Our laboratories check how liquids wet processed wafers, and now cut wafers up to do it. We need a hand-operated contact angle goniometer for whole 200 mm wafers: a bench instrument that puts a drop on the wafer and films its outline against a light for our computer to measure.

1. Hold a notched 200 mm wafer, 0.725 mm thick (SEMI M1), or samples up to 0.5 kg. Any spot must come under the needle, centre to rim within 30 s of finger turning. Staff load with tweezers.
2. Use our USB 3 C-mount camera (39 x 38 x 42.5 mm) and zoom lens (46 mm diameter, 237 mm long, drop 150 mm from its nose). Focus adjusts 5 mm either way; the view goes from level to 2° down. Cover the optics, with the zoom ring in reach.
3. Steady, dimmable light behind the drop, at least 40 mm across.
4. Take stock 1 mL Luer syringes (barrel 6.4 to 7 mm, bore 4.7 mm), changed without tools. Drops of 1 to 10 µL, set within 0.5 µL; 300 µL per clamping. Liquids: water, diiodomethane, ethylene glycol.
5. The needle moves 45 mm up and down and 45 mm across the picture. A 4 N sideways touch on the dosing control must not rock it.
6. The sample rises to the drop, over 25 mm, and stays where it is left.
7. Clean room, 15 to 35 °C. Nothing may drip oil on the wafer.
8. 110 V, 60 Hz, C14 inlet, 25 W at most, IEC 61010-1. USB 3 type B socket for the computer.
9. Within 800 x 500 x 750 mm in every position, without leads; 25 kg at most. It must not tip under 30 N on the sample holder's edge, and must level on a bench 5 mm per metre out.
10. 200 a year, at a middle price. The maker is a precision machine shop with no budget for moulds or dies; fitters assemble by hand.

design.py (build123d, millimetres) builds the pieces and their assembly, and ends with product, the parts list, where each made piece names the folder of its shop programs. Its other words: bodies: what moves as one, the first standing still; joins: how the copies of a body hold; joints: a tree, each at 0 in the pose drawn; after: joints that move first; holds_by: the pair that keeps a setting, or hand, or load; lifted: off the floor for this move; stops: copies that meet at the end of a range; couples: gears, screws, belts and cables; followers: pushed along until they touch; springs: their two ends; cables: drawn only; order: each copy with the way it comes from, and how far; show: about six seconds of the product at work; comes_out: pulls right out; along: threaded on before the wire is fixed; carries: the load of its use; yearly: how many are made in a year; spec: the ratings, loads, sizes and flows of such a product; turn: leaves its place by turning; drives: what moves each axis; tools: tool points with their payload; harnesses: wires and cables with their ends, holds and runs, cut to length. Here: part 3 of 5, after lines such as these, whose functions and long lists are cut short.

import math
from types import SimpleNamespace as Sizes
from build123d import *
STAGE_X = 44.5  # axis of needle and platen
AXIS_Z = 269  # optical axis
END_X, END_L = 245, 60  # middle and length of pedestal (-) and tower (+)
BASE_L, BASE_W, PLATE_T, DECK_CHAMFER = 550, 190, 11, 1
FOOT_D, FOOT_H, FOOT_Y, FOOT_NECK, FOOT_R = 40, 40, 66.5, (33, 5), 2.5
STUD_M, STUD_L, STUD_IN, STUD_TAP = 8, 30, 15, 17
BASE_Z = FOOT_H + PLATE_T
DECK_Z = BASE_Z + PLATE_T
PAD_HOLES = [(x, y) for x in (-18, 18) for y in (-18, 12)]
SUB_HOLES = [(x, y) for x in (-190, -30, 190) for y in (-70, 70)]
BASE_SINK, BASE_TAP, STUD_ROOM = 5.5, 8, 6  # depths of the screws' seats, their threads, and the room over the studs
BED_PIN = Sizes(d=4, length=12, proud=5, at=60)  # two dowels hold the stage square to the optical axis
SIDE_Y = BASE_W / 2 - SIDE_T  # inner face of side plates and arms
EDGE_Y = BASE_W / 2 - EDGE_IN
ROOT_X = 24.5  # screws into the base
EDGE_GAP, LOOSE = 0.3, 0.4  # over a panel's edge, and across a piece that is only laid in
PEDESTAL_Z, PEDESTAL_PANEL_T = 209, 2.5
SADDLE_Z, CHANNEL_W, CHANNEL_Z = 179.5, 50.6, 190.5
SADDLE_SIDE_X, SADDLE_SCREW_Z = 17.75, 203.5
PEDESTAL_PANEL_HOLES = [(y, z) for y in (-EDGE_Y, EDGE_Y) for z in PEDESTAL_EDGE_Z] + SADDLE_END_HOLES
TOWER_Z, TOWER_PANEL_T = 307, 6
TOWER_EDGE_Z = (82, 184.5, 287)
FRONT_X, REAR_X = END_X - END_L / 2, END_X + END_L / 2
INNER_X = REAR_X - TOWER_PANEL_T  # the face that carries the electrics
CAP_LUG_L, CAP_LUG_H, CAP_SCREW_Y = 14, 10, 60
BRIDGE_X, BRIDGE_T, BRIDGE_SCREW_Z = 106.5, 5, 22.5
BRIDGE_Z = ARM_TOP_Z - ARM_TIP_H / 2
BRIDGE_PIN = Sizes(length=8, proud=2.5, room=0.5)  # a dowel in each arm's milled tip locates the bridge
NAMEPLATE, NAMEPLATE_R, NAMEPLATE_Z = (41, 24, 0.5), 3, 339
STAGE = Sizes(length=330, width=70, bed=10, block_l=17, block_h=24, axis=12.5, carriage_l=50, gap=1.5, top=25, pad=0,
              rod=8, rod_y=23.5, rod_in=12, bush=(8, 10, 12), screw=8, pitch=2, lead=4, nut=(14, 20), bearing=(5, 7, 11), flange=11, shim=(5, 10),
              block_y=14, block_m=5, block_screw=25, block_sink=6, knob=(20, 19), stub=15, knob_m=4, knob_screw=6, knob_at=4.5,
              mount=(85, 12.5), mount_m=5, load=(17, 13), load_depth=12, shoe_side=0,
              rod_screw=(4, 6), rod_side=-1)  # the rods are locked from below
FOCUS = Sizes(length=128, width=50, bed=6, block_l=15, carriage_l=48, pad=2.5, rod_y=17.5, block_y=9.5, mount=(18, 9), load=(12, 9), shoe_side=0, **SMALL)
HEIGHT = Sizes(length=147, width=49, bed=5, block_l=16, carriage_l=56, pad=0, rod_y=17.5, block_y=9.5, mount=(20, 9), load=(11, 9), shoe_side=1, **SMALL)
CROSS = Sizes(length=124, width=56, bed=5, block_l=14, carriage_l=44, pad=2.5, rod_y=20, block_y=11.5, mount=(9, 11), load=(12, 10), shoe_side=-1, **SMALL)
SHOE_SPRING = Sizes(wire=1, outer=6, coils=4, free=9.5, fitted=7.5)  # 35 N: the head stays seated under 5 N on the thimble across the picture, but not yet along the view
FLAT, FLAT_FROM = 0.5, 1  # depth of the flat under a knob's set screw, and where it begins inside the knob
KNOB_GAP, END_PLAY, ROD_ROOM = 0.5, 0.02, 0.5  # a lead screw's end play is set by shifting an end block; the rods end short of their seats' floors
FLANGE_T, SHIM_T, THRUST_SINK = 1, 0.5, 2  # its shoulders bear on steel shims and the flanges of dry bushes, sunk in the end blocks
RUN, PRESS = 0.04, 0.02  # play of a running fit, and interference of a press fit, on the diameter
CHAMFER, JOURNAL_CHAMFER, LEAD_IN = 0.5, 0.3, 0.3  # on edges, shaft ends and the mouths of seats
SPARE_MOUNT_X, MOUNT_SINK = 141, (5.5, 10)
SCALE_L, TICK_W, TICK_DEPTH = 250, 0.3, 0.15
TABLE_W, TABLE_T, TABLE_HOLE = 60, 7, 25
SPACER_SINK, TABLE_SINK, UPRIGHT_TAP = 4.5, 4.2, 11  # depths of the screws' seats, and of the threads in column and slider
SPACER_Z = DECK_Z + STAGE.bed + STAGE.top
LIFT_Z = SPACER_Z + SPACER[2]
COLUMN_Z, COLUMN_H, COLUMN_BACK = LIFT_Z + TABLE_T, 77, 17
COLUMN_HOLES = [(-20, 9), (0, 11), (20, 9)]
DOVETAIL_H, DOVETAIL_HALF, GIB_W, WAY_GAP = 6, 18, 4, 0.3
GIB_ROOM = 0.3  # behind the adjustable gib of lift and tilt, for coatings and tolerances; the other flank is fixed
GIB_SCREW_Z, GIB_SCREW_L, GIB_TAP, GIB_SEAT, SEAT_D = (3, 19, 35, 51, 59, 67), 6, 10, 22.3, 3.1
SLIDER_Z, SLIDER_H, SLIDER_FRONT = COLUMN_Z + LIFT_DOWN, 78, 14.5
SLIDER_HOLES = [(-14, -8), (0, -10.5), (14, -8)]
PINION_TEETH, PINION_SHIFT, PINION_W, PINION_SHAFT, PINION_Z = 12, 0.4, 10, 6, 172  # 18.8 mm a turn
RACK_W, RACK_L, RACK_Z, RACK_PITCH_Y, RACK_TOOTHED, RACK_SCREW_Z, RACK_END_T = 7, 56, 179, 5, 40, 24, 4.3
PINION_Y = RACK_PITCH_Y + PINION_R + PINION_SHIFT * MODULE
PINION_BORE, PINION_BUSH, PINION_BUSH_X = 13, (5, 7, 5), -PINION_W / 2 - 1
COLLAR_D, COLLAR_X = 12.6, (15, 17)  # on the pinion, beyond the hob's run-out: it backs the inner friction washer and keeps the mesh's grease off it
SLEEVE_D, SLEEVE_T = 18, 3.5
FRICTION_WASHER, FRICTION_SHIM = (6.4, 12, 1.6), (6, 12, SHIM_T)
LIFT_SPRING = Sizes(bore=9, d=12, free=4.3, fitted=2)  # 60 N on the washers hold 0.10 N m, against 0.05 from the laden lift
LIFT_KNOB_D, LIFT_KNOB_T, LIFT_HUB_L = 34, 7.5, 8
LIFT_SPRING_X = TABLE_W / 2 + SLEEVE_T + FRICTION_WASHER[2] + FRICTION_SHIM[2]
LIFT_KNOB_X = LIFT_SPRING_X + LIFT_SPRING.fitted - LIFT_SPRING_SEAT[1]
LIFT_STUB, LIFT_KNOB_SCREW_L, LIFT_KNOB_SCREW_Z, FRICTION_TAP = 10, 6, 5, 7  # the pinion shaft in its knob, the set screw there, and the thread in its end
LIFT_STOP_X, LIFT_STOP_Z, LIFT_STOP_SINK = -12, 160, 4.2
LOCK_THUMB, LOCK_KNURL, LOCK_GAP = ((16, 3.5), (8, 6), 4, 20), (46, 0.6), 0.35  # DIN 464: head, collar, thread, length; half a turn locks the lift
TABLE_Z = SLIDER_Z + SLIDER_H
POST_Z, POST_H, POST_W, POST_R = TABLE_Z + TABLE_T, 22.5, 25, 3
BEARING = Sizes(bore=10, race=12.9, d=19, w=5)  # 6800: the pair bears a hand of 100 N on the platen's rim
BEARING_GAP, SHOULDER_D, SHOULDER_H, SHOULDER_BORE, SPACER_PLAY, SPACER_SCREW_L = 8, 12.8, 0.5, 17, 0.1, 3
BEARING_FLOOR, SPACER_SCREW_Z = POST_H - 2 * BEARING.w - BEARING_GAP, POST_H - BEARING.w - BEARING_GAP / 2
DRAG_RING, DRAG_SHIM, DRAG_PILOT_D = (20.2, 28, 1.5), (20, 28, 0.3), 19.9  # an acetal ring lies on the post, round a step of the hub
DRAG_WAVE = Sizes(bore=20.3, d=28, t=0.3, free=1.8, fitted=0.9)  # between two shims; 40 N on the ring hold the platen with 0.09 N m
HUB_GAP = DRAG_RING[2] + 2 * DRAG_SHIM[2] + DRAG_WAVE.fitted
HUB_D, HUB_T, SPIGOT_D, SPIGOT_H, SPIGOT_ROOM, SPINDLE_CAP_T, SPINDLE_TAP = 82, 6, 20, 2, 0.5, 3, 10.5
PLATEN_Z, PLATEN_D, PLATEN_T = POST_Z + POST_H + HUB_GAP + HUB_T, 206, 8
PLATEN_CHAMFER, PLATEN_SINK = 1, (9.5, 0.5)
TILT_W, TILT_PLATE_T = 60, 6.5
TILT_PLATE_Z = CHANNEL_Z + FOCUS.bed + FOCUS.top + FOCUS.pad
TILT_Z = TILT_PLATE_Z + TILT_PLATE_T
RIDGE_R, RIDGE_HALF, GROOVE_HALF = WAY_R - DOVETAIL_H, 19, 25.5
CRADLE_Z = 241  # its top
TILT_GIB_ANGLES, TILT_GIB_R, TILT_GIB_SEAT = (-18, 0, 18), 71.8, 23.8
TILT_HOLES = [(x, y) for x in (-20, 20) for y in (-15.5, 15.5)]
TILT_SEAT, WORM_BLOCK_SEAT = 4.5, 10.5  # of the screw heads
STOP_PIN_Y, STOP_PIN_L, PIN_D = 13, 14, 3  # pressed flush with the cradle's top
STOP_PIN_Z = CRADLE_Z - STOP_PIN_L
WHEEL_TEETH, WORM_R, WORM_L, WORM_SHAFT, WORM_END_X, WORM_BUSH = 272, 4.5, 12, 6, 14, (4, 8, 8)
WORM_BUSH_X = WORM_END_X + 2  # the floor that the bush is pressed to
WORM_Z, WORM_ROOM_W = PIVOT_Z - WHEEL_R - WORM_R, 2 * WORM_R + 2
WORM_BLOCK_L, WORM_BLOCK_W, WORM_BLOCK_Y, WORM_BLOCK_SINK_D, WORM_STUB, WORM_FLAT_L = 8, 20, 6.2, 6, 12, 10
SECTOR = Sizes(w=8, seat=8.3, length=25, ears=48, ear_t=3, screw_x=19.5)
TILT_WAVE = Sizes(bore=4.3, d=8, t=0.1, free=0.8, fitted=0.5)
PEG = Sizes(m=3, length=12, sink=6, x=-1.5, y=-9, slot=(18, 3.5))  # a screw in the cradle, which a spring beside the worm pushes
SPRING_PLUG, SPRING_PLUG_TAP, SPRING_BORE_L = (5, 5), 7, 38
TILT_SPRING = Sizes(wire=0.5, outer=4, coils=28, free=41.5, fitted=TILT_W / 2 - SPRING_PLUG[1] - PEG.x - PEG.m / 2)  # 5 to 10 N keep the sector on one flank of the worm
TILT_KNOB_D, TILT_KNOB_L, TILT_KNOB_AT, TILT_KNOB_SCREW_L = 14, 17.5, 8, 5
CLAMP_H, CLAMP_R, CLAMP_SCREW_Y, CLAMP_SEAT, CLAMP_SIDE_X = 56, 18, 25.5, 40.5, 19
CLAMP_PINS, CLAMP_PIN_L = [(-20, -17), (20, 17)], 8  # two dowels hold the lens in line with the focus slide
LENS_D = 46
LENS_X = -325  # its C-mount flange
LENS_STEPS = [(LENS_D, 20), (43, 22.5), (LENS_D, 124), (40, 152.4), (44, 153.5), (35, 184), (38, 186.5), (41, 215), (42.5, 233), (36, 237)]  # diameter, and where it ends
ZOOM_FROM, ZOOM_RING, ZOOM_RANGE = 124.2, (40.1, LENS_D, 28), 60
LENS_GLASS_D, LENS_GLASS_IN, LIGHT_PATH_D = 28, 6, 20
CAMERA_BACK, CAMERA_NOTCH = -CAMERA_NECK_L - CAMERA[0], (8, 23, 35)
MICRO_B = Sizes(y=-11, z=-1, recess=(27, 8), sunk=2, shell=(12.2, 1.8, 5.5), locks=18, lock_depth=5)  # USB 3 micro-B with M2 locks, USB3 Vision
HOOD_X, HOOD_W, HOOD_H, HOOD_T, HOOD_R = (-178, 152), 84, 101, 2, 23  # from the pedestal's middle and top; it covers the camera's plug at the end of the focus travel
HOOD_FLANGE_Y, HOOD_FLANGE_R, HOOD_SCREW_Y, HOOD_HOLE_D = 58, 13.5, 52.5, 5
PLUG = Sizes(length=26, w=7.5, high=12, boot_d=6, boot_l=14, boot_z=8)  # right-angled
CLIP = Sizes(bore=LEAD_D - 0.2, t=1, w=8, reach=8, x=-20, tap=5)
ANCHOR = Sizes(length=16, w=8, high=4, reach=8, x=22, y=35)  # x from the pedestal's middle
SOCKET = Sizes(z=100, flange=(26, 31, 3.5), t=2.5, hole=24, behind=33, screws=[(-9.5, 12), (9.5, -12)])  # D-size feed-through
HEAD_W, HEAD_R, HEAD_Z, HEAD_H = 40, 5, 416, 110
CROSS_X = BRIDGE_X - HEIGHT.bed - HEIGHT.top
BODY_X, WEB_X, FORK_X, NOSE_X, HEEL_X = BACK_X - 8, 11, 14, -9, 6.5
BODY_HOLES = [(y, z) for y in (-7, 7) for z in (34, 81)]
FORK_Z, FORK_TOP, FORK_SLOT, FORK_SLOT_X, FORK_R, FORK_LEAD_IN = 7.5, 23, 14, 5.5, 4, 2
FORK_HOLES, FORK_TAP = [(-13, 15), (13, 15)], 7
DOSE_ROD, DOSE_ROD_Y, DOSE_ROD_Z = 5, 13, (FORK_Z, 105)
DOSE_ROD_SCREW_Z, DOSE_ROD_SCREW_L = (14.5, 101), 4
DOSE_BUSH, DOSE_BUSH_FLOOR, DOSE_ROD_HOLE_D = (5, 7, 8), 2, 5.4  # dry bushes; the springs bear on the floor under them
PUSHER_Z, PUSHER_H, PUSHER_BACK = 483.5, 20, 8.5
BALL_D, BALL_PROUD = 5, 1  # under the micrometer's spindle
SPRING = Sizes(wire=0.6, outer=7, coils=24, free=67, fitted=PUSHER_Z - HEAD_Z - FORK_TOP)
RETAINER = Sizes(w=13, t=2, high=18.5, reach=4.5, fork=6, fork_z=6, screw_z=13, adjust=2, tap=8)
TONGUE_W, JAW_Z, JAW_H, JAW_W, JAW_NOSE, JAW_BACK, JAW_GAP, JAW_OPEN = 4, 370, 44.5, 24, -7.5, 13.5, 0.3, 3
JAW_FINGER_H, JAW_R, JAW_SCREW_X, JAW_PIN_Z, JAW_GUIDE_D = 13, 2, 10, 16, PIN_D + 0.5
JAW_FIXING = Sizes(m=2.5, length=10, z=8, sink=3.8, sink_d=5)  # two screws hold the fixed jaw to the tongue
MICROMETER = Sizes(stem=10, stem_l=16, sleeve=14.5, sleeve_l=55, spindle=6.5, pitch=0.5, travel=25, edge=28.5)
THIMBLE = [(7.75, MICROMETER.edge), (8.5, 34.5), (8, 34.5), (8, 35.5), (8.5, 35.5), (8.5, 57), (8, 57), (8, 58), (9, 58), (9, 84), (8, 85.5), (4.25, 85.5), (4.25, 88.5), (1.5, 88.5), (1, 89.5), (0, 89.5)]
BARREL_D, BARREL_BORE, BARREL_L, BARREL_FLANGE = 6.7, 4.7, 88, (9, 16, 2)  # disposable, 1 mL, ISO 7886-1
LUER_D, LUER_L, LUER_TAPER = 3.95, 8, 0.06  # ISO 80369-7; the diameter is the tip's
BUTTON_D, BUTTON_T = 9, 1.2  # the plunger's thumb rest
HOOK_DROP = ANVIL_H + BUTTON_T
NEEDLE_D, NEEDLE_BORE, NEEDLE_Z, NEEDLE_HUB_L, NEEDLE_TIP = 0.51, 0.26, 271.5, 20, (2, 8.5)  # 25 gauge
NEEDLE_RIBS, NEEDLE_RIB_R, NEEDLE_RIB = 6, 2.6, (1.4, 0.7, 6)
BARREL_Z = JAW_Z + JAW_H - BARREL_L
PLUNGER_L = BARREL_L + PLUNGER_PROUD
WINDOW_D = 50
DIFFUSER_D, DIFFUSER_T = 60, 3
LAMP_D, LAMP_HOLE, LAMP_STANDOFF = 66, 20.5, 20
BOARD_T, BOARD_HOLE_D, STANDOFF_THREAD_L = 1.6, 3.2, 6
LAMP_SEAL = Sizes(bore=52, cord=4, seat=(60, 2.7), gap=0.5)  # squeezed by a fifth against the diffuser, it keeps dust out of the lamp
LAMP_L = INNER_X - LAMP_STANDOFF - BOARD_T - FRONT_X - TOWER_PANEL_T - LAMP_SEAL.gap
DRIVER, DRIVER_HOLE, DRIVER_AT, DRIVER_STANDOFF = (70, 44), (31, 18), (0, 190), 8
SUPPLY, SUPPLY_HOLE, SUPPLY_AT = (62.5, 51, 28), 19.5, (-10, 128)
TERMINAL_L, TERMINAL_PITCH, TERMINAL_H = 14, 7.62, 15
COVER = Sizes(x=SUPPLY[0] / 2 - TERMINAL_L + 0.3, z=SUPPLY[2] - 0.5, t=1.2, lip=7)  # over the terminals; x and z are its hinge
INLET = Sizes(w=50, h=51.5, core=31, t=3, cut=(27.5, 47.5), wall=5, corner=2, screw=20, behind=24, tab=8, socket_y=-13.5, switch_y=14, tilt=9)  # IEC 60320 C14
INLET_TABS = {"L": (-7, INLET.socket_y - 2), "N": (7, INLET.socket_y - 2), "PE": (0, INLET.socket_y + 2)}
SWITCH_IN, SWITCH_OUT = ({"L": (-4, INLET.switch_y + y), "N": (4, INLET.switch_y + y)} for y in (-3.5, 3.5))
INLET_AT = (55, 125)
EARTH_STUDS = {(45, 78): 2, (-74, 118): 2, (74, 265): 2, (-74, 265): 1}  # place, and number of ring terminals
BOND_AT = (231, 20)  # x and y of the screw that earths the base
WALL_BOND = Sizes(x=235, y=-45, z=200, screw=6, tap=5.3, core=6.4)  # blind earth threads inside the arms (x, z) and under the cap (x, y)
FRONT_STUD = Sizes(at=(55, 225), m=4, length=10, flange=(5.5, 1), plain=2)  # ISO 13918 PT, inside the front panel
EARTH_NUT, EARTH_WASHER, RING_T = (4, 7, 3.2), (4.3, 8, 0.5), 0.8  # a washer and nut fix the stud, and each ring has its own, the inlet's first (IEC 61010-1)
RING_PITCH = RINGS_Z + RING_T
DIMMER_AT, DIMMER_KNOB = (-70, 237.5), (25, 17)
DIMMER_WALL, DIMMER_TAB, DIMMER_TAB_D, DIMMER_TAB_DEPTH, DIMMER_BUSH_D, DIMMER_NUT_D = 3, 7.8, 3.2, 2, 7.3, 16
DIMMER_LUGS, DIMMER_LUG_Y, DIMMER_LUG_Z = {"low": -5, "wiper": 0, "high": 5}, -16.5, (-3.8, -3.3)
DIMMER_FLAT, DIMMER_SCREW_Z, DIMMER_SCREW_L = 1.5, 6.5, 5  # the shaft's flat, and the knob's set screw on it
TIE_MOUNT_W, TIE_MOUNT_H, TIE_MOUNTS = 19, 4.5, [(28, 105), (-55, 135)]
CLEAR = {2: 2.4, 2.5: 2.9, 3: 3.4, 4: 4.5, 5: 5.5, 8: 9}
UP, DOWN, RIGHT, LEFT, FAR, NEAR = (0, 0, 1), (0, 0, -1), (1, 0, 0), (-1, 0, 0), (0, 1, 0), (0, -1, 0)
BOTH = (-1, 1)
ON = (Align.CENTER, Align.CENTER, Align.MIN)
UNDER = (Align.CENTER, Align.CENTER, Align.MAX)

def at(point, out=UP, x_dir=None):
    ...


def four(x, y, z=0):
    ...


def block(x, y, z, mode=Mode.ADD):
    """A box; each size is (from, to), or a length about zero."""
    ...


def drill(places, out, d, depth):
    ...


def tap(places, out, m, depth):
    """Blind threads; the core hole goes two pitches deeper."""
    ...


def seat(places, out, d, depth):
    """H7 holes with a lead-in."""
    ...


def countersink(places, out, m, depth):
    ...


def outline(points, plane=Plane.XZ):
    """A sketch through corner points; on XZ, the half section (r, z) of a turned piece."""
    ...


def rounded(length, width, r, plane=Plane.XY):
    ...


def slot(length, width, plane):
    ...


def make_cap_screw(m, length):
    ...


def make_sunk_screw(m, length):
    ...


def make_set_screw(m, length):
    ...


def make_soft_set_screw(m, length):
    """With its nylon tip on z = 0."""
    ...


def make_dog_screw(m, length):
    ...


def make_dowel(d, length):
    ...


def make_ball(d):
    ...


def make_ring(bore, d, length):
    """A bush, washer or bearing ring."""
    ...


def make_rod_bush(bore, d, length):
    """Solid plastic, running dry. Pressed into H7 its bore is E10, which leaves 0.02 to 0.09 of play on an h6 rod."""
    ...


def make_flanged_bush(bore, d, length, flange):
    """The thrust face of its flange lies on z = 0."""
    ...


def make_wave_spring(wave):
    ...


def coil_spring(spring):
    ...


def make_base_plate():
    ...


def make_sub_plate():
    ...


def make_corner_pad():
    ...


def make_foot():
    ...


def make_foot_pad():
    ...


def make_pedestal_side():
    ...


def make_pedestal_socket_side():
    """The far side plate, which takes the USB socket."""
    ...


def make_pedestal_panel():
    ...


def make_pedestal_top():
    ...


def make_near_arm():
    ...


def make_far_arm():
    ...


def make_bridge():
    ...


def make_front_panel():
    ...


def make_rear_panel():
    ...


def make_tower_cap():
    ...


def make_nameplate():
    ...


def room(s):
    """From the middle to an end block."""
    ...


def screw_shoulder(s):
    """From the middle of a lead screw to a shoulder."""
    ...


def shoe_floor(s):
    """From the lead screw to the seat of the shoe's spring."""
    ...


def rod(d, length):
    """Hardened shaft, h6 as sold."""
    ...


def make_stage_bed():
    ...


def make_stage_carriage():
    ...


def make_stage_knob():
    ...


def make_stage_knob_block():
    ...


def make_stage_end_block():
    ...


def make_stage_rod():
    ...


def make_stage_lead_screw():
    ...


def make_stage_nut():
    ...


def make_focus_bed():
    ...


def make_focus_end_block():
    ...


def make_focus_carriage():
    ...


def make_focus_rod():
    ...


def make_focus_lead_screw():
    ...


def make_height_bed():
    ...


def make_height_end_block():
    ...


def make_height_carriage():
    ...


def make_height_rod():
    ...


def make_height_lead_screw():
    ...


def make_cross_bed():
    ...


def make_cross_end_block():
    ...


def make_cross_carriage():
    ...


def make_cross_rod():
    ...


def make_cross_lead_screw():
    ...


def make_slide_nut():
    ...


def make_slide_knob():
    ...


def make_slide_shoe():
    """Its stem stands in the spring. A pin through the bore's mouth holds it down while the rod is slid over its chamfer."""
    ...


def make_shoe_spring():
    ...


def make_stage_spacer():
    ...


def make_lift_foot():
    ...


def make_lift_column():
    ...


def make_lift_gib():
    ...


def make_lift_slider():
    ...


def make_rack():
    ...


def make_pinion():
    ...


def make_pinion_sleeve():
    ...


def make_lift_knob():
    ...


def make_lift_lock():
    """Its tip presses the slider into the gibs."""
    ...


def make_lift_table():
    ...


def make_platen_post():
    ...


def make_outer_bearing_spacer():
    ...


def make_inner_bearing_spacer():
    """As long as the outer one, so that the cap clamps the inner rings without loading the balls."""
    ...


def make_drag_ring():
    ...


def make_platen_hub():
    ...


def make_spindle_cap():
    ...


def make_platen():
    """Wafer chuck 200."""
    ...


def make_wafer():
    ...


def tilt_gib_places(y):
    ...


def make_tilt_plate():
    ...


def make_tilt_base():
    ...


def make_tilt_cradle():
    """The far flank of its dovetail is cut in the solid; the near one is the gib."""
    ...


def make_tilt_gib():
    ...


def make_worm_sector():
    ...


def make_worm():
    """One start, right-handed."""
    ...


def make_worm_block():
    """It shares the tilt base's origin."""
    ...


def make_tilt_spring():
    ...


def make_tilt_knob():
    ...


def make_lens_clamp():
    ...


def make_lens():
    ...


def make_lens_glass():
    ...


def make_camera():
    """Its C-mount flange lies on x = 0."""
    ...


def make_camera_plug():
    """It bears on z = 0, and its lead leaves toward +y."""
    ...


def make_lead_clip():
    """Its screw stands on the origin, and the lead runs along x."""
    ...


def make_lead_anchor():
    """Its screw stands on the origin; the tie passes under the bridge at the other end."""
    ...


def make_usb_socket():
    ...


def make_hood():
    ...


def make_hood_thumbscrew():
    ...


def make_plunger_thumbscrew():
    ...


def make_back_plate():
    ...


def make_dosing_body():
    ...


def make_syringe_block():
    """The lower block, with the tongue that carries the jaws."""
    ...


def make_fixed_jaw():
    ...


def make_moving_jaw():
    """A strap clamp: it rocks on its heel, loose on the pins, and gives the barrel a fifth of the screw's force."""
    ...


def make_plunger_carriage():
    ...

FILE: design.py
def make_plunger_retainer():
    """Its origin is the inner corner of the bend."""
    t, reach = RETAINER.t, RETAINER.reach - NOSE_X
    with BuildPart() as retainer:
        with BuildSketch(Plane.XZ) as section:
            Polygon((-t, -t), (reach, -t), (reach, 0), (0, 0), (0, RETAINER.high), (-t, RETAINER.high), align=None)
            fillet(section.vertices().sort_by_distance((-t, -t))[0], 2 * t)
            fillet(section.vertices().sort_by_distance((0, 0))[0], t)
        extrude(amount=RETAINER.w / 2, both=True)
        extrude(slot(2 * RETAINER.fork_z, RETAINER.fork, Plane((reach, 0, 0), UP, LEFT)), reach + t, mode=Mode.SUBTRACT)
        extrude(slot(CLEAR[3] + RETAINER.adjust, CLEAR[3], Plane((0, 0, RETAINER.screw_z), UP, LEFT)), t, mode=Mode.SUBTRACT)
    return retainer.part


def make_dosing_rod():
    return rod(DOSE_ROD, DOSE_ROD_Z[1] - DOSE_ROD_Z[0])


def make_return_spring():
    return coil_spring(SPRING)


def make_micrometer_sleeve():
    m = MICROMETER
    with BuildPart() as sleeve:
        Cylinder(m.sleeve / 2, m.sleeve_l, align=ON)
        Cylinder((m.stem - RUN / 2) / 2, m.stem_l, align=UNDER)
        Hole(m.spindle / 2)
        with Locations(*[(0, -m.sleeve / 2, m.edge - k) for k in range(m.travel + 1)]):
            Box(3, 0.5, 0.2, mode=Mode.SUBTRACT)
        block(TICK_W, (-m.sleeve / 2 - TICK_DEPTH, TICK_DEPTH - m.sleeve / 2), (m.edge - m.travel, m.edge), Mode.SUBTRACT)  # datum line
    return sleeve.part


def make_micrometer_thimble():
    m, tip = MICROMETER, PUSHER_Z + PUSHER_H + BALL_PROUD - HEAD_Z - HEAD_H
    bore, roof = m.sleeve / 2 + 0.1, m.sleeve_l + m.travel
    with BuildPart() as thimble:
        revolve(outline([(0, tip), (m.spindle / 2, tip), (m.spindle / 2, roof), (bore, roof), (bore, m.edge), *THIMBLE]))
        with Locations((0, 0, m.edge + 2)), PolarLocations(8, 50):
            Box(0.3, 0.2, 4.4, rotation=(0, 7, 0), mode=Mode.SUBTRACT)
    return thimble.part


def luer(z):
    """Half section of the Luer taper, whose large end lies at z."""
    return [(0, z - LUER_L), (LUER_D / 2, z - LUER_L), ((LUER_D + LUER_TAPER * LUER_L) / 2, z), (0, z)]


def make_syringe_barrel():
    with BuildPart() as barrel:
        Cylinder(BARREL_D / 2, BARREL_L, align=ON)
        extrude(slot(BARREL_FLANGE[1], BARREL_FLANGE[0], Plane((0, 0, BARREL_L), FAR, UP)), BARREL_FLANGE[2])
        revolve(outline(luer(0)))
        drill([(0, 0, BARREL_L + BARREL_FLANGE[2])], UP, BARREL_BORE, BARREL_L)
        Hole(0.6)
    return barrel.part


def make_syringe_plunger():
    r = BARREL_BORE / 2
    with BuildPart() as plunger:
        revolve(outline([(0, -PLUNGER_L), (r, -PLUNGER_L), (r, 5 - PLUNGER_L), (r - 0.1, 5 - PLUNGER_L), (r - 0.1, -BUTTON_T), (BUTTON_D / 2, -BUTTON_T), (BUTTON_D / 2, 0), (0, 0)]))
    return plunger.part


def make_needle_hub():
    with BuildPart() as hub:
        revolve(outline([(0, -NEEDLE_HUB_L - 0.5), (1.4, -NEEDLE_HUB_L - 0.5), (3.3, -1.5), (3.6, -1.5), (3.6, -0.5), (0, -0.5)]))
        with Locations((0, 0, -1.5)), PolarLocations(NEEDLE_RIB_R, NEEDLE_RIBS):
            Box(*NEEDLE_RIB, align=UNDER)
        revolve(outline(luer(0)), mode=Mode.SUBTRACT)
        drill([(0, 0, 0)], UP, LUER_D - 1, LUER_L + 2)
        Hole(NEEDLE_D / 2)
    return hub.part


def make_needle():
    with BuildPart() as needle:
        Cylinder(NEEDLE_D / 2, BARREL_Z - LUER_L - 2 - NEEDLE_Z, align=ON)
        Hole(NEEDLE_BORE / 2)
    return needle.part


# ---- Light and electrics

def make_diffuser():
    with BuildPart() as diffuser:
        Cylinder(DIFFUSER_D / 2, DIFFUSER_T, align=ON)
    return diffuser.part


def make_lamp_barrel():
    with BuildPart() as barrel:
        Cylinder(LAMP_D / 2, LAMP_L, align=ON)
        chamfer(barrel.edges().filter_by(GeomType.CIRCLE), CHAMFER)
        Hole(WINDOW_D / 2)
        seat([(0, 0, LAMP_L)], UP, *LAMP_SEAL.seat)
        tap(four(LAMP_HOLE, LAMP_HOLE), DOWN, 3, STANDOFF_THREAD_L)
    return barrel.part


def make_led_board():
    with BuildPart() as board:
        Cylinder(LAMP_D / 2, BOARD_T, align=ON)
        drill(four(LAMP_HOLE, LAMP_HOLE), DOWN, BOARD_HOLE_D, BOARD_T)
    return board.part


def make_driver_board():
    with BuildPart() as board:
        block(*DRIVER, (0, BOARD_T))
        drill(four(*DRIVER_HOLE), DOWN, BOARD_HOLE_D, BOARD_T)
    return board.part


def terminal_y(k):
    return 3 - SUPPLY[1] / 2 + (k + 0.5) * TERMINAL_PITCH


def make_power_supply():
    length, width, high = SUPPLY
    edge = length / 2 - TERMINAL_L
    with BuildPart() as supply:
        block((-length / 2, edge), width, (0, high))
        block(length, width, (0, 1.5))
        block((edge, length / 2 - 2), (terminal_y(-0.5), terminal_y(4.5)), (0, TERMINAL_H))
        with Locations(*[(edge + TERMINAL_L / 2 - 1, terminal_y(k - 0.5), 0) for k in range(6)]):
            Box(TERMINAL_L - 2, 1.2, high - 5, align=ON)
        with Locations(*[(edge + TERMINAL_L / 2, terminal_y(k), TERMINAL_H) for k in range(5)]):
            Cylinder(2.7, 2.5, align=ON)
        with Locations((-TERMINAL_L / 2, 0, high)), GridLocations(8, 8, 4, 4):
            Cylinder(2.5, 2, mode=Mode.SUBTRACT)
        drill([(i * SUPPLY_HOLE, 0, 0) for i in BOTH], DOWN, 3, 3)
    return supply.part


def make_terminal_cover():
    across, end = (terminal_y(-0.6), terminal_y(4.6)), SUPPLY[0] / 2
    with BuildPart() as cover:
        block((COVER.x, end), across, (COVER.z - COVER.t, COVER.z))
        block((end - COVER.t, end), across, (COVER.z - COVER.lip, COVER.z))
    return cover.part


def make_mains_inlet():
    floor = INLET.t - 16.5
    ears = [(i * INLET.screw, 0) for i in BOTH]
    with BuildPart() as inlet:
        with BuildSketch():
            RectangleRounded(INLET.core, INLET.h, 2)
            SlotOverall(INLET.w, INLET.w - 2 * INLET.screw)
        extrude(amount=INLET.t)
        extrude(rounded(INLET.cut[0] - LOOSE, INLET.cut[1] - LOOSE, 2.3), -INLET.behind)
        mouth = [(-12.3, -8.3), (12.3, -8.3), (12.3, 3.3), (7.3, 8.3), (-7.3, 8.3), (-12.3, 3.3)]
        extrude(outline(mouth, Plane((0, INLET.socket_y, floor))), INLET.t - floor, mode=Mode.SUBTRACT)
        with Locations(*[(x, y, floor) for x, y in INLET_TABS.values()]):
            Box(2, 4, 15, align=ON)
        with Locations(*[(x, y, -INLET.behind) for tabs in (INLET_TABS, SWITCH_IN, SWITCH_OUT) for x, y in tabs.values()]):
            Box(0.8, 4.8, INLET.tab, align=UNDER)
        block(19.2, (INLET.switch_y - 6.5, INLET.switch_y + 6.5), (-6, INLET.t), Mode.SUBTRACT)
        with BuildSketch(Plane((0, 0.3, INLET.t))):  # fuse drawer
            Rectangle(24, 8)
            Rectangle(23, 7, mode=Mode.SUBTRACT)
        extrude(amount=-1.5, mode=Mode.SUBTRACT)
        countersink([(x, y, INLET.t) for x, y in ears], UP, 3, INLET.t)
    return inlet.part


def make_mains_rocker():
    with BuildPart() as rocker:
        extrude(outline([(-8.8, 3.2), (0, 1.8), (8.8, 3.2), (8.2, -3), (-8.2, -3)]), 6.3, both=True)
    return rocker.part


def make_potentiometer():
    with BuildPart() as body:
        Cylinder(8.25, 8.5, align=UNDER)
        Cylinder(3.5, 7, align=ON)
        block(14, (-12.5, 0), (-3.3, -1.9))
        for x in DIMMER_LUGS.values():
            block((x - 1.1, x + 1.1), (DIMMER_LUG_Y - 1, 0), DIMMER_LUG_Z)
        block((DIMMER_TAB - 0.45, DIMMER_TAB + 0.45), 2.4, (-0.5, 1.5))
        drill([(0, 0, 7)], UP, 6.1, 8.5)
    return body.part


def make_potentiometer_shaft():
    with BuildPart() as shaft:
        revolve(outline([(0, -1.4), (3, -1.4), (3, 19.5), (2.5, 20), (0, 20)]))
        block(6, (DIMMER_FLAT, 3), (10, 20), Mode.SUBTRACT)
    return shaft.part


def make_dimmer_knob():
    d, high = DIMMER_KNOB
    with BuildPart() as knob:
        Cylinder(d / 2, high, align=ON)
        chamfer(knob.edges().sort_by(Axis.Z)[-1], 0.6)
        drill([(0, 0, 0)], DOWN, 16, 3)
        drill([(0, 0, 0)], DOWN, 6.05, 14)
        drill([(0, d / 2, DIMMER_SCREW_Z)], FAR, 3, d / 2)
        block(0.8, (-d / 2, -5), (high - 0.3, high), Mode.SUBTRACT)
    return knob.part


def make_tie_mount():
    with BuildPart() as mount:
        extrude(rounded(TIE_MOUNT_W, TIE_MOUNT_W, 1.5), 1.8)
        block(6, 8, (0, TIE_MOUNT_H))
        block(6, 4, (1.8, TIE_MOUNT_H - 1.2), Mode.SUBTRACT)
    return mount.part


# ---- Places

def slide_places(s, frame, flat_away=DOWN, sink=0):
    z, half = s.bed + s.axis, s.carriage_l / 2
    ends = [frame * Rot(0, 0, a) * Pos(room(s), 0, s.bed) for a in (0, 180)]
    knob = frame * at((s.length / 2 + KNOB_GAP, 0, z), RIGHT, flat_away)
    return Sizes(
        bed=frame, ends=ends, knob=knob, carriage=frame * Pos(0, 0, s.bed), screw=frame * at((0, 0, z), RIGHT, flat_away), nut=frame * at((-half, 0, z), RIGHT),
        rods=[frame * at((0, j * s.rod_y, z), RIGHT) for j in BOTH],
        bushes=[frame * at((i * half, j * s.rod_y, z), (-i, 0, 0)) for i in (1, -1) for j in BOTH],
        shoe_spring=frame * at((0, s.shoe_side * shoe_floor(s), z), (0, s.shoe_side, 0)) if s.shoe_side else None,
        bearings=[end * at((THRUST_SINK - FLANGE_T, 0, s.axis), RIGHT) for end in ends],
        shims=[frame * at((i * screw_shoulder(s), 0, z), (i, 0, 0)) for i in (1, -1)],
        knob_screw=knob * at((FLAT - s.bearing[0] / 2 - s.knob_screw, 0, s.knob_at), LEFT),
        block_screws=[end * Pos(s.block_l / 2, j * s.block_y, s.block_h - s.block_sink) for end in ends for j in BOTH],
        rod_screws=[end * at((s.block_l / 2, j * s.rod_y, s.axis + s.rod_side * (s.rod / 2 + s.rod_screw[1])), (0, 0, s.rod_side)) for end in ends for j in BOTH],
        mounts=[frame * Pos(p) for p in four(*s.mount, s.bed - sink)])


def on_rear(place, x, out, x_dir=FAR):
    return at((x, *place), out, x_dir)


stage = slide_places(STAGE, at((STAGE_X, 0, DECK_Z), UP, NEAR), NEAR, MOUNT_SINK[0])
focus = slide_places(FOCUS, at((-END_X, 0, CHANNEL_Z), UP, LEFT))
height = slide_places(HEIGHT, at((BRIDGE_X, 0, BRIDGE_Z), LEFT, UP))
cross = slide_places(CROSS, at((CROSS_X, 0, BRIDGE_Z), LEFT, NEAR))
small = (focus, height, cross)
feet = four(END_X, FOOT_Y, FOOT_H)
lift = Pos(STAGE_X, 0, 0)
pinion = at((STAGE_X, PINION_Y, PINION_Z), RIGHT, NEAR)
lift_lock = lift * at((-LIFT_STOP_X, LOCK_THUMB[3] + LOCK_GAP - WAY_GAP, LIFT_STOP_Z), FAR)
post_top = lift * Pos(0, 0, POST_Z + POST_H)
tilt = Pos(-END_X, 0, 0)
cradle = Pos(-END_X, 0, CRADLE_Z)
worm = at((-END_X, 0, WORM_Z), RIGHT, UP)
tilt_spring = tilt * at((PEG.x + PEG.m / 2, PEG.y, WORM_Z), RIGHT)
tilt_knob = at((-END_X - TILT_W / 2 - TILT_WAVE.fitted, 0, WORM_Z), LEFT, DOWN)
lens = at((LENS_X, 0, AXIS_Z), RIGHT)
camera_plug = at((LENS_X + CAMERA_BACK + MICRO_B.sunk, MICRO_B.y, AXIS_Z + MICRO_B.z), LEFT, UP)
lead_clip = tilt * at((CLIP.x, TILT_W / 2, AXIS_Z - CLIP.reach), FAR, LEFT)
lead_anchor = tilt * Pos(ANCHOR.x, ANCHOR.y, PEDESTAL_Z)
usb_socket = at((-END_X, BASE_W / 2, SOCKET.z), FAR, LEFT)
head = Pos(STAGE_X, 0, HEAD_Z)
jaws = Pos(STAGE_X, 0, JAW_Z + JAW_H / 2)
led_board = on_rear((0, AXIS_Z), INNER_X - LAMP_STANDOFF, LEFT, NEAR)
driver_board = on_rear(DRIVER_AT, INNER_X - DRIVER_STANDOFF, LEFT, NEAR)
supply = on_rear(SUPPLY_AT, INNER_X, LEFT, DOWN)

inlet = on_rear(INLET_AT, REAR_X, RIGHT)
earths = [on_rear(place, INNER_X, LEFT) for place in EARTH_STUDS]
earth_washers = [stud * Pos(0, 0, k * RING_PITCH) for k in range(max(EARTH_STUDS.values()) + 1) for stud, rings in zip(earths, EARTH_STUDS.values()) if k <= rings]
front_stud = on_rear(FRONT_STUD.at, FRONT_X + TOWER_PANEL_T, RIGHT)
front_washer = front_stud * Pos(0, 0, FRONT_STUD.flange[1] + RING_T)
bond = Pos(*BOND_AT, DECK_Z)
wall_bonds = [*[at((WALL_BOND.x, j * SIDE_Y, WALL_BOND.z), (0, -j, 0)) for j in BOTH], at((WALL_BOND.x, WALL_BOND.y, TOWER_Z), DOWN)]  # near arm, far arm, cap
dimmer = on_rear(DIMMER_AT, INNER_X, RIGHT)
dimmer_knob = on_rear(DIMMER_AT, REAR_X + 1, RIGHT)
tie_mounts = [on_rear(place, INNER_X, LEFT) for place in TIE_MOUNTS]

if __name__ == "__main__":
    sunk = {size: make_sunk_screw(*size) for size in ((2.5, 10), (3, 8), (3, 10), (3, 12), (4, 10), (4, 12), (4, 16), (4, 20))}
    cap = {size: make_cap_screw(*size) for size in ((2, 16), (2.5, 10), (3, 5), (3, 6), (3, 8), (3, 10), (3, 12), (3, 16), (3, 45), (4, 6), (4, 8), (4, 12), (4, 16), (5, 12), (5, 25))}
    grub = {size: make_set_screw(*size) for size in ((2.5, 3), (3, 3), (3, 4), (3, 5), (3, 6), (4, 6), SPRING_PLUG, (STUD_M, STUD_L))}
    corner_pad, foot, foot_pad, pedestal_panel = make_corner_pad(), make_foot(), make_foot_pad(), make_pedestal_panel()
    lift_gib, hood_thumbscrew = make_lift_gib(), make_hood_thumbscrew()
    bearing_z = (POST_Z + POST_H - BEARING.w, POST_Z + BEARING_FLOOR)

    assembly = Compound(children=[
        Pos(0, 0, BASE_Z) * make_base_plate(),  # Base plate-1
        Pos(0, 0, FOOT_H) * make_sub_plate(),  # Sub plate-1
        *[at((x, y, FOOT_H + BASE_SINK), DOWN) * cap[5, 12] for x, y in SUB_HOLES],  # Sub plate screw
        *[at(p, UP, (math.copysign(1, p[1]), 0, 0)) * corner_pad for p in feet],  # Corner pad
        *[at((i * END_X + x, j * (FOOT_Y + y), FOOT_H + BASE_SINK), DOWN) * cap[4, 12] for i in BOTH for j in BOTH for x, y in PAD_HOLES],  # Pad screw
        *[Pos(p) * foot for p in feet],  # Foot
        *[Pos(x, y, z + STUD_L - STUD_IN) * grub[STUD_M, STUD_L] for x, y, z in feet],  # Foot stud
        *[Pos(x, y, 0) * foot_pad for x, y, _ in feet],  # Foot pad

        Pos(-END_X, -BASE_W / 2, BASE_Z) * make_pedestal_side(),  # Pedestal side-1
        at((-END_X, BASE_W / 2, BASE_Z), UP, LEFT) * make_pedestal_socket_side(),  # Pedestal socket side-1
        *[at((-END_X + i * END_L / 2, 0, DECK_Z), UP, (-i, 0, 0)) * pedestal_panel for i in BOTH],  # Pedestal panel
        Pos(-END_X, 0, SADDLE_Z) * make_pedestal_top(),  # Pedestal top-1
        *[at((i * END_X + k * ROOT_X, j * BASE_W / 2, BASE_Z + PLATE_T / 2), (0, j, 0)) * sunk[4, 16] for j in BOTH for i in BOTH for k in BOTH],  # Root screw
        *[at((-END_X + k * SADDLE_SIDE_X, j * BASE_W / 2, SADDLE_SCREW_Z), (0, j, 0)) * sunk[4, 16] for j in BOTH for k in BOTH],  # Pedestal top screw
        *[at((-END_X + i * END_L / 2, y, z), (i, 0, 0)) * sunk[3, 8] for i in BOTH for y, z in PEDESTAL_PANEL_HOLES],  # Pedestal panel screw
        Pos(END_X, -BASE_W / 2, BASE_Z) * make_near_arm(),  # Near arm-1
        Pos(END_X, BASE_W / 2, BASE_Z) * make_far_arm(),  # Far arm-1
        *[at((BRIDGE_X + BRIDGE_T - BRIDGE_PIN.proud, j * EDGE_Y, BRIDGE_Z), RIGHT) * make_dowel(PIN_D, BRIDGE_PIN.length) for j in BOTH],  # Bridge pin
        Pos(BRIDGE_X, 0, BRIDGE_Z) * make_bridge(),  # Bridge-1
        *[at((BRIDGE_X, y, BRIDGE_Z + z), LEFT) * sunk[3, 12] for y, z, _ in four(EDGE_Y, BRIDGE_SCREW_Z)],  # Bridge screw
        Pos(FRONT_X, 0, DECK_Z) * make_front_panel(),  # Front panel-1
        Pos(REAR_X, 0, DECK_Z) * make_rear_panel(),  # Rear panel-1
        *[at((END_X + i * END_L / 2, j * EDGE_Y, z), (i, 0, 0)) * sunk[3, 12] for i in BOTH for j in BOTH for z in TOWER_EDGE_Z],  # Tower panel screw
        Pos(END_X, 0, TOWER_Z) * make_tower_cap(),  # Tower cap-1
        *[at((REAR_X, j * CAP_SCREW_Y, TOWER_Z - CAP_LUG_H / 2), RIGHT) * sunk[3, 12] for j in BOTH],  # Tower cap screw
        at((END_X, -BASE_W / 2, NAMEPLATE_Z), NEAR, RIGHT) * make_nameplate(),  # Nameplate-1

        *[Pos(STAGE_X, j * BED_PIN.at, DECK_Z + BED_PIN.proud - BED_PIN.length) * make_dowel(BED_PIN.d, BED_PIN.length) for j in BOTH],  # Stage bed pin
        stage.bed * make_stage_bed(),  # Stage bed-1
        *[place * cap[5, 12] for place in stage.mounts],  # Stage bed screw
        stage.ends[0] * make_stage_knob_block(),  # Stage knob block-1
        stage.ends[1] * make_stage_end_block(),  # Stage end block-1
        *[place * cap[STAGE.block_m, STAGE.block_screw] for place in stage.block_screws],  # Stage block screw
        *[place * make_flanged_bush(*STAGE.bearing, STAGE.flange) for place in stage.bearings],  # Stage end bush
        *[place * make_ring(*STAGE.shim, SHIM_T) for place in stage.shims],  # Stage thrust shim
        *[place * make_stage_rod() for place in stage.rods],  # Stage rod
        *[place * grub[STAGE.rod_screw] for place in stage.rod_screws],  # Stage rod screw
        stage.screw * make_stage_lead_screw(),  # Stage lead screw-1
        stage.knob * make_stage_knob(),  # Stage knob-1
        stage.knob_screw * grub[STAGE.knob_m, STAGE.knob_screw],  # Stage knob screw-1
        stage.carriage * make_stage_carriage(),  # Stage carriage-1
        stage.nut * make_stage_nut(),  # Stage nut-1
        *[place * make_rod_bush(*STAGE.bush) for place in stage.bushes],  # Stage rod bush

        lift * Pos(0, 0, SPACER_Z) * make_stage_spacer(),  # Stage spacer-1
        *[lift * Pos(p) * cap[4, 16] for p in four(*STAGE.load[::-1], LIFT_Z - SPACER_SINK)],  # Spacer screw
        lift * Pos(0, 0, LIFT_Z) * make_lift_foot(),  # Lift foot-1
        *[lift * Pos(p) * cap[4, 12] for p in four(TABLE_HOLE, TABLE_HOLE, COLUMN_Z - TABLE_SINK)],  # Lift foot screw
        lift * Pos(0, 0, COLUMN_Z) * make_lift_column(),  # Lift column-1
        *[lift * at((x, y, LIFT_Z), DOWN) * sunk[4, 16] for x, y in COLUMN_HOLES],  # Column screw
        lift * Pos(-DOVETAIL_HALF, -DOVETAIL_H, COLUMN_Z) * lift_gib,  # Lift gib-1
        lift * at((DOVETAIL_HALF, -DOVETAIL_H, COLUMN_Z + COLUMN_H), DOWN, LEFT) * lift_gib,  # Lift gib-2
        *[lift * at((-GIB_SEAT - GIB_SCREW_L, -DOVETAIL_H / 2, COLUMN_Z + z), LEFT) * grub[3, GIB_SCREW_L] for z in GIB_SCREW_Z],  # Lift gib screw
        lift * at((LIFT_STOP_X, COLUMN_BACK - LIFT_STOP_SINK, LIFT_STOP_Z), FAR) * cap[4, 16],  # Lift stop screw-1
        lift_lock * make_lift_lock(),  # Lift lock-1
        lift * Pos(0, 0, SLIDER_Z) * make_lift_slider(),  # Lift slider-1
        lift * Pos(0, -WAY_GAP, RACK_Z) * make_rack(),  # Rack-1
        *[lift * at((0, RACK_END_T - WAY_GAP, RACK_Z + k * RACK_SCREW_Z), FAR) * sunk[2.5, 10] for k in BOTH],  # Rack screw
        pinion * make_pinion(),  # Pinion-1
        pinion * Pos(0, 0, PINION_BUSH_X - PINION_BUSH[2]) * make_ring(*PINION_BUSH),  # Pinion bush-1
        pinion * Pos(0, 0, TABLE_W / 2) * make_pinion_sleeve(),  # Pinion sleeve-1
        *[pinion * Pos(0, 0, z) * make_ring(*FRICTION_WASHER) for z in (COLLAR_X[1], TABLE_W / 2 + SLEEVE_T)],  # Friction washer
        pinion * Pos(0, 0, LIFT_SPRING_X - FRICTION_SHIM[2]) * make_ring(*FRICTION_SHIM),  # Friction shim-1
        pinion * Pos(0, 0, LIFT_SPRING_X) * make_wave_spring(LIFT_SPRING),  # Lift wave spring-1
        pinion * Pos(0, 0, LIFT_KNOB_X) * make_lift_knob(),  # Lift knob-1
        pinion * Pos(0, 0, LIFT_KNOB_X + LIFT_HUB_L + LIFT_KNOB_T) * sunk[3, 10],  # Friction screw-1
        pinion * at((FLAT - PINION_SHAFT / 2 - LIFT_KNOB_SCREW_L, 0, LIFT_KNOB_X + LIFT_KNOB_SCREW_Z), LEFT) * grub[4, LIFT_KNOB_SCREW_L],  # Lift knob screw-1
        lift * Pos(0, 0, TABLE_Z) * make_lift_table(),  # Lift table-1
        *[lift * Pos(x, y, POST_Z) * sunk[4, 16] for x, y in SLIDER_HOLES],  # Table screw

        lift * Pos(0, 0, POST_Z) * make_platen_post(),  # Platen post-1
        *[lift * Pos(p) * cap[4, 8] for p in four(TABLE_HOLE, TABLE_HOLE, POST_Z + TABLE_T - TABLE_SINK)],  # Post screw
        *[lift * Pos(0, 0, z) * make_ring(BEARING.race + RUN / 2, BEARING.d, BEARING.w) for z in bearing_z],  # Bearing outer ring
        *[lift * Pos(0, 0, z) * make_ring(BEARING.bore, BEARING.race, BEARING.w) for z in bearing_z],  # Bearing inner ring
        lift * Pos(0, 0, POST_Z + BEARING_FLOOR + BEARING.w) * make_outer_bearing_spacer(),  # Outer bearing spacer-1
        lift * Pos(0, 0, POST_Z + BEARING_FLOOR + BEARING.w) * make_inner_bearing_spacer(),  # Inner bearing spacer-1
        lift * at(((BEARING.d - SPACER_PLAY) / 2 + SPACER_SCREW_L, 0, POST_Z + SPACER_SCREW_Z), RIGHT) * grub[3, SPACER_SCREW_L],  # Bearing spacer screw-1
        post_top * make_drag_ring(),  # Drag ring-1
        *[post_top * Pos(0, 0, z) * make_ring(*DRAG_SHIM) for z in (DRAG_RING[2], HUB_GAP - DRAG_SHIM[2])],  # Drag shim
        post_top * Pos(0, 0, DRAG_RING[2] + DRAG_SHIM[2]) * make_wave_spring(DRAG_WAVE),  # Drag wave washer-1
        post_top * make_platen_hub(),  # Platen hub-1
        lift * at((0, 0, POST_Z + BEARING_FLOOR), DOWN) * make_spindle_cap(),  # Spindle cap-1
        lift * at((0, 0, POST_Z + BEARING_FLOOR - SPINDLE_CAP_T), DOWN) * sunk[4, 12],  # Spindle screw-1
        lift * Pos(0, 0, PLATEN_Z) * make_platen(),  # Platen-1
        *[lift * Pos(p) * sunk[4, 12] for p in four(TABLE_HOLE, TABLE_HOLE, PLATEN_Z + PLATEN_T - PLATEN_SINK[1])],  # Platen screw
        lift * Pos(0, 0, PLATEN_Z + PLATEN_T) * make_wafer(),  # Wafer-1

        focus.bed * make_focus_bed(),  # Focus bed-1
        *[place * make_focus_end_block() for place in focus.ends],  # Focus end block
        *[place * make_focus_rod() for place in focus.rods],  # Focus rod
        focus.screw * make_focus_lead_screw(),  # Focus lead screw-1
        focus.carriage * make_focus_carriage(),  # Focus carriage-1
        *[place * sunk[4, 16] for place in focus.mounts],  # Focus bed screw
        height.bed * make_height_bed(),  # Height bed-1
        *[place * make_height_end_block() for place in height.ends],  # Height end block
        *[place * make_height_rod() for place in height.rods],  # Height rod
        height.screw * make_height_lead_screw(),  # Height lead screw-1
        height.carriage * make_height_carriage(),  # Height carriage-1
        *[place * sunk[4, 10] for place in height.mounts],  # Height bed screw
        cross.bed * make_cross_bed(),  # Cross bed-1
        *[place * make_cross_end_block() for place in cross.ends],  # Cross end block
        *[place * make_cross_rod() for place in cross.rods],  # Cross rod
        cross.screw * make_cross_lead_screw(),  # Cross lead screw-1
        cross.carriage * make_cross_carriage(),  # Cross carriage-1
        *[place * sunk[4, 12] for place in cross.mounts],  # Cross bed screw
        *[s.shoe_spring * make_shoe_spring() for s in (height, cross)],  # Shoe spring
        *[s.shoe_spring * Pos(0, 0, SHOE_SPRING.fitted) * make_slide_shoe() for s in (height, cross)],  # Slide shoe
        *[s.nut * make_slide_nut() for s in small],  # Slide nut
        *[s.knob * make_slide_knob() for s in small],  # Slide knob
        *[s.knob_screw * grub[FOCUS.knob_m, FOCUS.knob_screw] for s in small],  # Slide knob screw
        *[place * make_rod_bush(*FOCUS.bush) for s in small for place in s.bushes],  # Slide rod bush
        *[place * make_flanged_bush(*FOCUS.bearing, FOCUS.flange) for s in small for place in s.bearings],  # Slide end bush
        *[place * make_ring(*FOCUS.shim, SHIM_T) for s in small for place in s.shims],  # Slide thrust shim
        *[place * cap[FOCUS.block_m, FOCUS.block_screw] for s in small for place in s.block_screws],  # Slide block screw
        *[place * grub[FOCUS.rod_screw] for s in small for place in s.rod_screws],  # Slide rod screw

        tilt * Pos(0, 0, TILT_PLATE_Z) * make_tilt_plate(),  # Tilt plate-1
        *[tilt * Pos(p) * sunk[4, 16] for p in four(*FOCUS.load, TILT_Z)],  # Tilt plate screw
        tilt * Pos(0, 0, TILT_Z) * make_tilt_base(),  # Tilt base-1
        *[tilt * Pos(x, y, TILT_Z + TILT_SEAT) * cap[3, 10] for x, y in TILT_HOLES],  # Tilt base screw
        tilt * Pos(0, 0, TILT_Z) * make_worm_block(),  # Worm block-1
        *[tilt * Pos((WORM_BLOCK_L - TILT_W) / 2, j * WORM_BLOCK_Y, TILT_Z + WORM_BLOCK_SEAT) * cap[3, 16] for j in BOTH],  # Worm block screw
        worm * Pos(0, 0, WORM_BUSH_X) * make_ring(*WORM_BUSH),  # Worm bush-1
        worm * make_worm(),  # Worm-1
        tilt_knob * Pos(0, 0, -TILT_WAVE.fitted) * make_wave_spring(TILT_WAVE),  # Tilt wave washer-1
        tilt_knob * make_tilt_knob(),  # Tilt knob-1
        tilt_knob * at((FLAT - WORM_BUSH[0] / 2 - TILT_KNOB_SCREW_L, 0, TILT_KNOB_AT), LEFT) * grub[3, TILT_KNOB_SCREW_L],  # Tilt knob screw-1
        cradle * make_tilt_cradle(),  # Tilt cradle-1
        cradle * Pos(0, GIB_ROOM - GROOVE_HALF, 0) * make_tilt_gib(),  # Tilt gib-1
        *[cradle * at(p, NEAR) * make_dog_screw(3, GIB_SCREW_L) for p in tilt_gib_places(-TILT_GIB_SEAT - GIB_SCREW_L)],  # Tilt gib screw
        cradle * Pos(PEG.x, PEG.y, -PEG.sink) * cap[PEG.m, PEG.length],  # Tilt peg screw-1
        tilt_spring * make_tilt_spring(),  # Tilt spring-1
        tilt_spring * Pos(0, 0, TILT_SPRING.fitted + SPRING_PLUG[1]) * grub[SPRING_PLUG],  # Tilt plug screw-1
        cradle * make_worm_sector(),  # Worm sector-1
        *[cradle * Pos(i * SECTOR.screw_x, 0, -WAY_GAP) * sunk[3, 8] for i in BOTH],  # Sector screw
        tilt * Pos(0, STOP_PIN_Y, STOP_PIN_Z) * make_dowel(PIN_D, STOP_PIN_L),  # Tilt stop pin-1
        *[cradle * Pos(x, y, -CLAMP_PIN_L / 2) * make_dowel(PIN_D, CLAMP_PIN_L) for x, y in CLAMP_PINS],  # Lens clamp pin
        cradle * make_lens_clamp(),  # Lens clamp-1
        *[cradle * Pos(0, j * CLAMP_SCREW_Y, CLAMP_SEAT) * cap[3, 45] for j in BOTH],  # Lens clamp screw
        tilt * Pos(0, 0, AXIS_Z + LENS_D / 2) * make_soft_set_screw(4, 5),  # Lens set screw-1
        tilt * at((CLAMP_SIDE_X, -LENS_D / 2, AXIS_Z), NEAR) * make_soft_set_screw(4, 5),  # Lens set screw-2
        lens * make_lens(),  # Lens-1
        lens * Pos(0, 0, ZOOM_FROM) * make_ring(*ZOOM_RING),  # Zoom ring-1
        lens * Pos(0, 0, LENS_STEPS[-1][1] - LENS_GLASS_IN) * make_lens_glass(),  # Lens glass-1
        Pos(LENS_X, 0, AXIS_Z) * make_camera(),  # Camera-1
        camera_plug * make_camera_plug(),  # Camera plug-1
        *[camera_plug * Pos(i * MICRO_B.locks / 2, 0, PLUG.high) * cap[2, 16] for i in BOTH],  # Camera plug screw
        lead_clip * make_lead_clip(),  # Lead clip-1
        lead_clip * Pos(0, 0, 2 * CLIP.t) * cap[3, 6],  # Lead clip screw-1
        lead_anchor * make_lead_anchor(),  # Lead anchor-1
        lead_anchor * Pos(0, 0, ANCHOR.high) * sunk[3, 10],  # Lead anchor screw-1
        usb_socket * make_usb_socket(),  # USB socket-1
        *[usb_socket * Pos(x, y, SOCKET.t) * cap[3, 8] for x, y in SOCKET.screws],  # USB socket screw
        tilt * Pos(0, 0, PEDESTAL_Z) * make_hood(),  # Hood-1
        *[tilt * Pos(0, j * HOOD_SCREW_Y, PEDESTAL_Z + HOOD_T) * hood_thumbscrew for j in BOTH],  # Hood thumbscrew

        head * Pos(BODY_X, 0, 0) * make_back_plate(),  # Back plate-1
        *[at((STAGE_X + BODY_X, y, BRIDGE_Z + z), LEFT) * sunk[4, 16] for y, z, _ in four(*CROSS.load)],  # Back plate screw
        head * make_dosing_body(),  # Dosing body-1
        *[head * at((WEB_X, y, z), LEFT) * sunk[4, 12] for y, z in BODY_HOLES],  # Dosing body screw
        head * make_syringe_block(),  # Syringe block-1
        *[head * at((BODY_X, y, z), RIGHT) * sunk[3, 8] for y, z in FORK_HOLES],  # Syringe block screw
        *[head * Pos(0, j * DOSE_ROD_Y, sum(DOSE_ROD_Z) / 2) * make_dosing_rod() for j in BOTH],  # Dosing rod
        *[head * at((0, j * (DOSE_ROD_Y + DOSE_ROD / 2 + DOSE_ROD_SCREW_L), z), (0, j, 0)) * grub[3, DOSE_ROD_SCREW_L] for j in BOTH for z in DOSE_ROD_SCREW_Z],  # Dosing rod screw
        *[head * Pos(0, j * DOSE_ROD_Y, FORK_TOP) * make_return_spring() for j in BOTH],  # Return spring
        lift * Pos(0, 0, PUSHER_Z) * make_plunger_carriage(),  # Plunger carriage-1
        *[lift * Pos(0, j * DOSE_ROD_Y, PUSHER_Z + z) * make_rod_bush(*DOSE_BUSH) for z in (DOSE_BUSH_FLOOR, PUSHER_H - DOSE_BUSH[2]) for j in BOTH],  # Dosing bush
        lift * Pos(0, 0, PUSHER_Z + PUSHER_H + BALL_PROUD - BALL_D / 2) * make_ball(BALL_D),  # Thrust ball-1
        lift * Pos(NOSE_X, 0, PUSHER_Z - HOOK_DROP) * make_plunger_retainer(),  # Plunger retainer-1
        lift * at((NOSE_X - RETAINER.t, 0, PUSHER_Z - HOOK_DROP + RETAINER.screw_z), LEFT) * make_plunger_thumbscrew(),  # Plunger thumbscrew-1
        head * Pos(0, 0, HEAD_H) * make_micrometer_sleeve(),  # Micrometer sleeve-1
        head * Pos(0, 0, HEAD_H) * make_micrometer_thimble(),  # Micrometer thimble-1
        head * at((NOSE_X + RUN / 4, 0, DOSE_ROD_SCREW_Z[1]), LEFT) * grub[3, 4],  # Micrometer set screw-1
        jaws * make_fixed_jaw(),  # Fixed jaw-1
        *[jaws * at((JAW_SCREW_X, JAW_W / 2 - JAW_FIXING.sink, k * JAW_FIXING.z), FAR) * cap[JAW_FIXING.m, JAW_FIXING.length] for k in BOTH],  # Fixed jaw screw
        jaws * make_moving_jaw(),  # Moving jaw-1
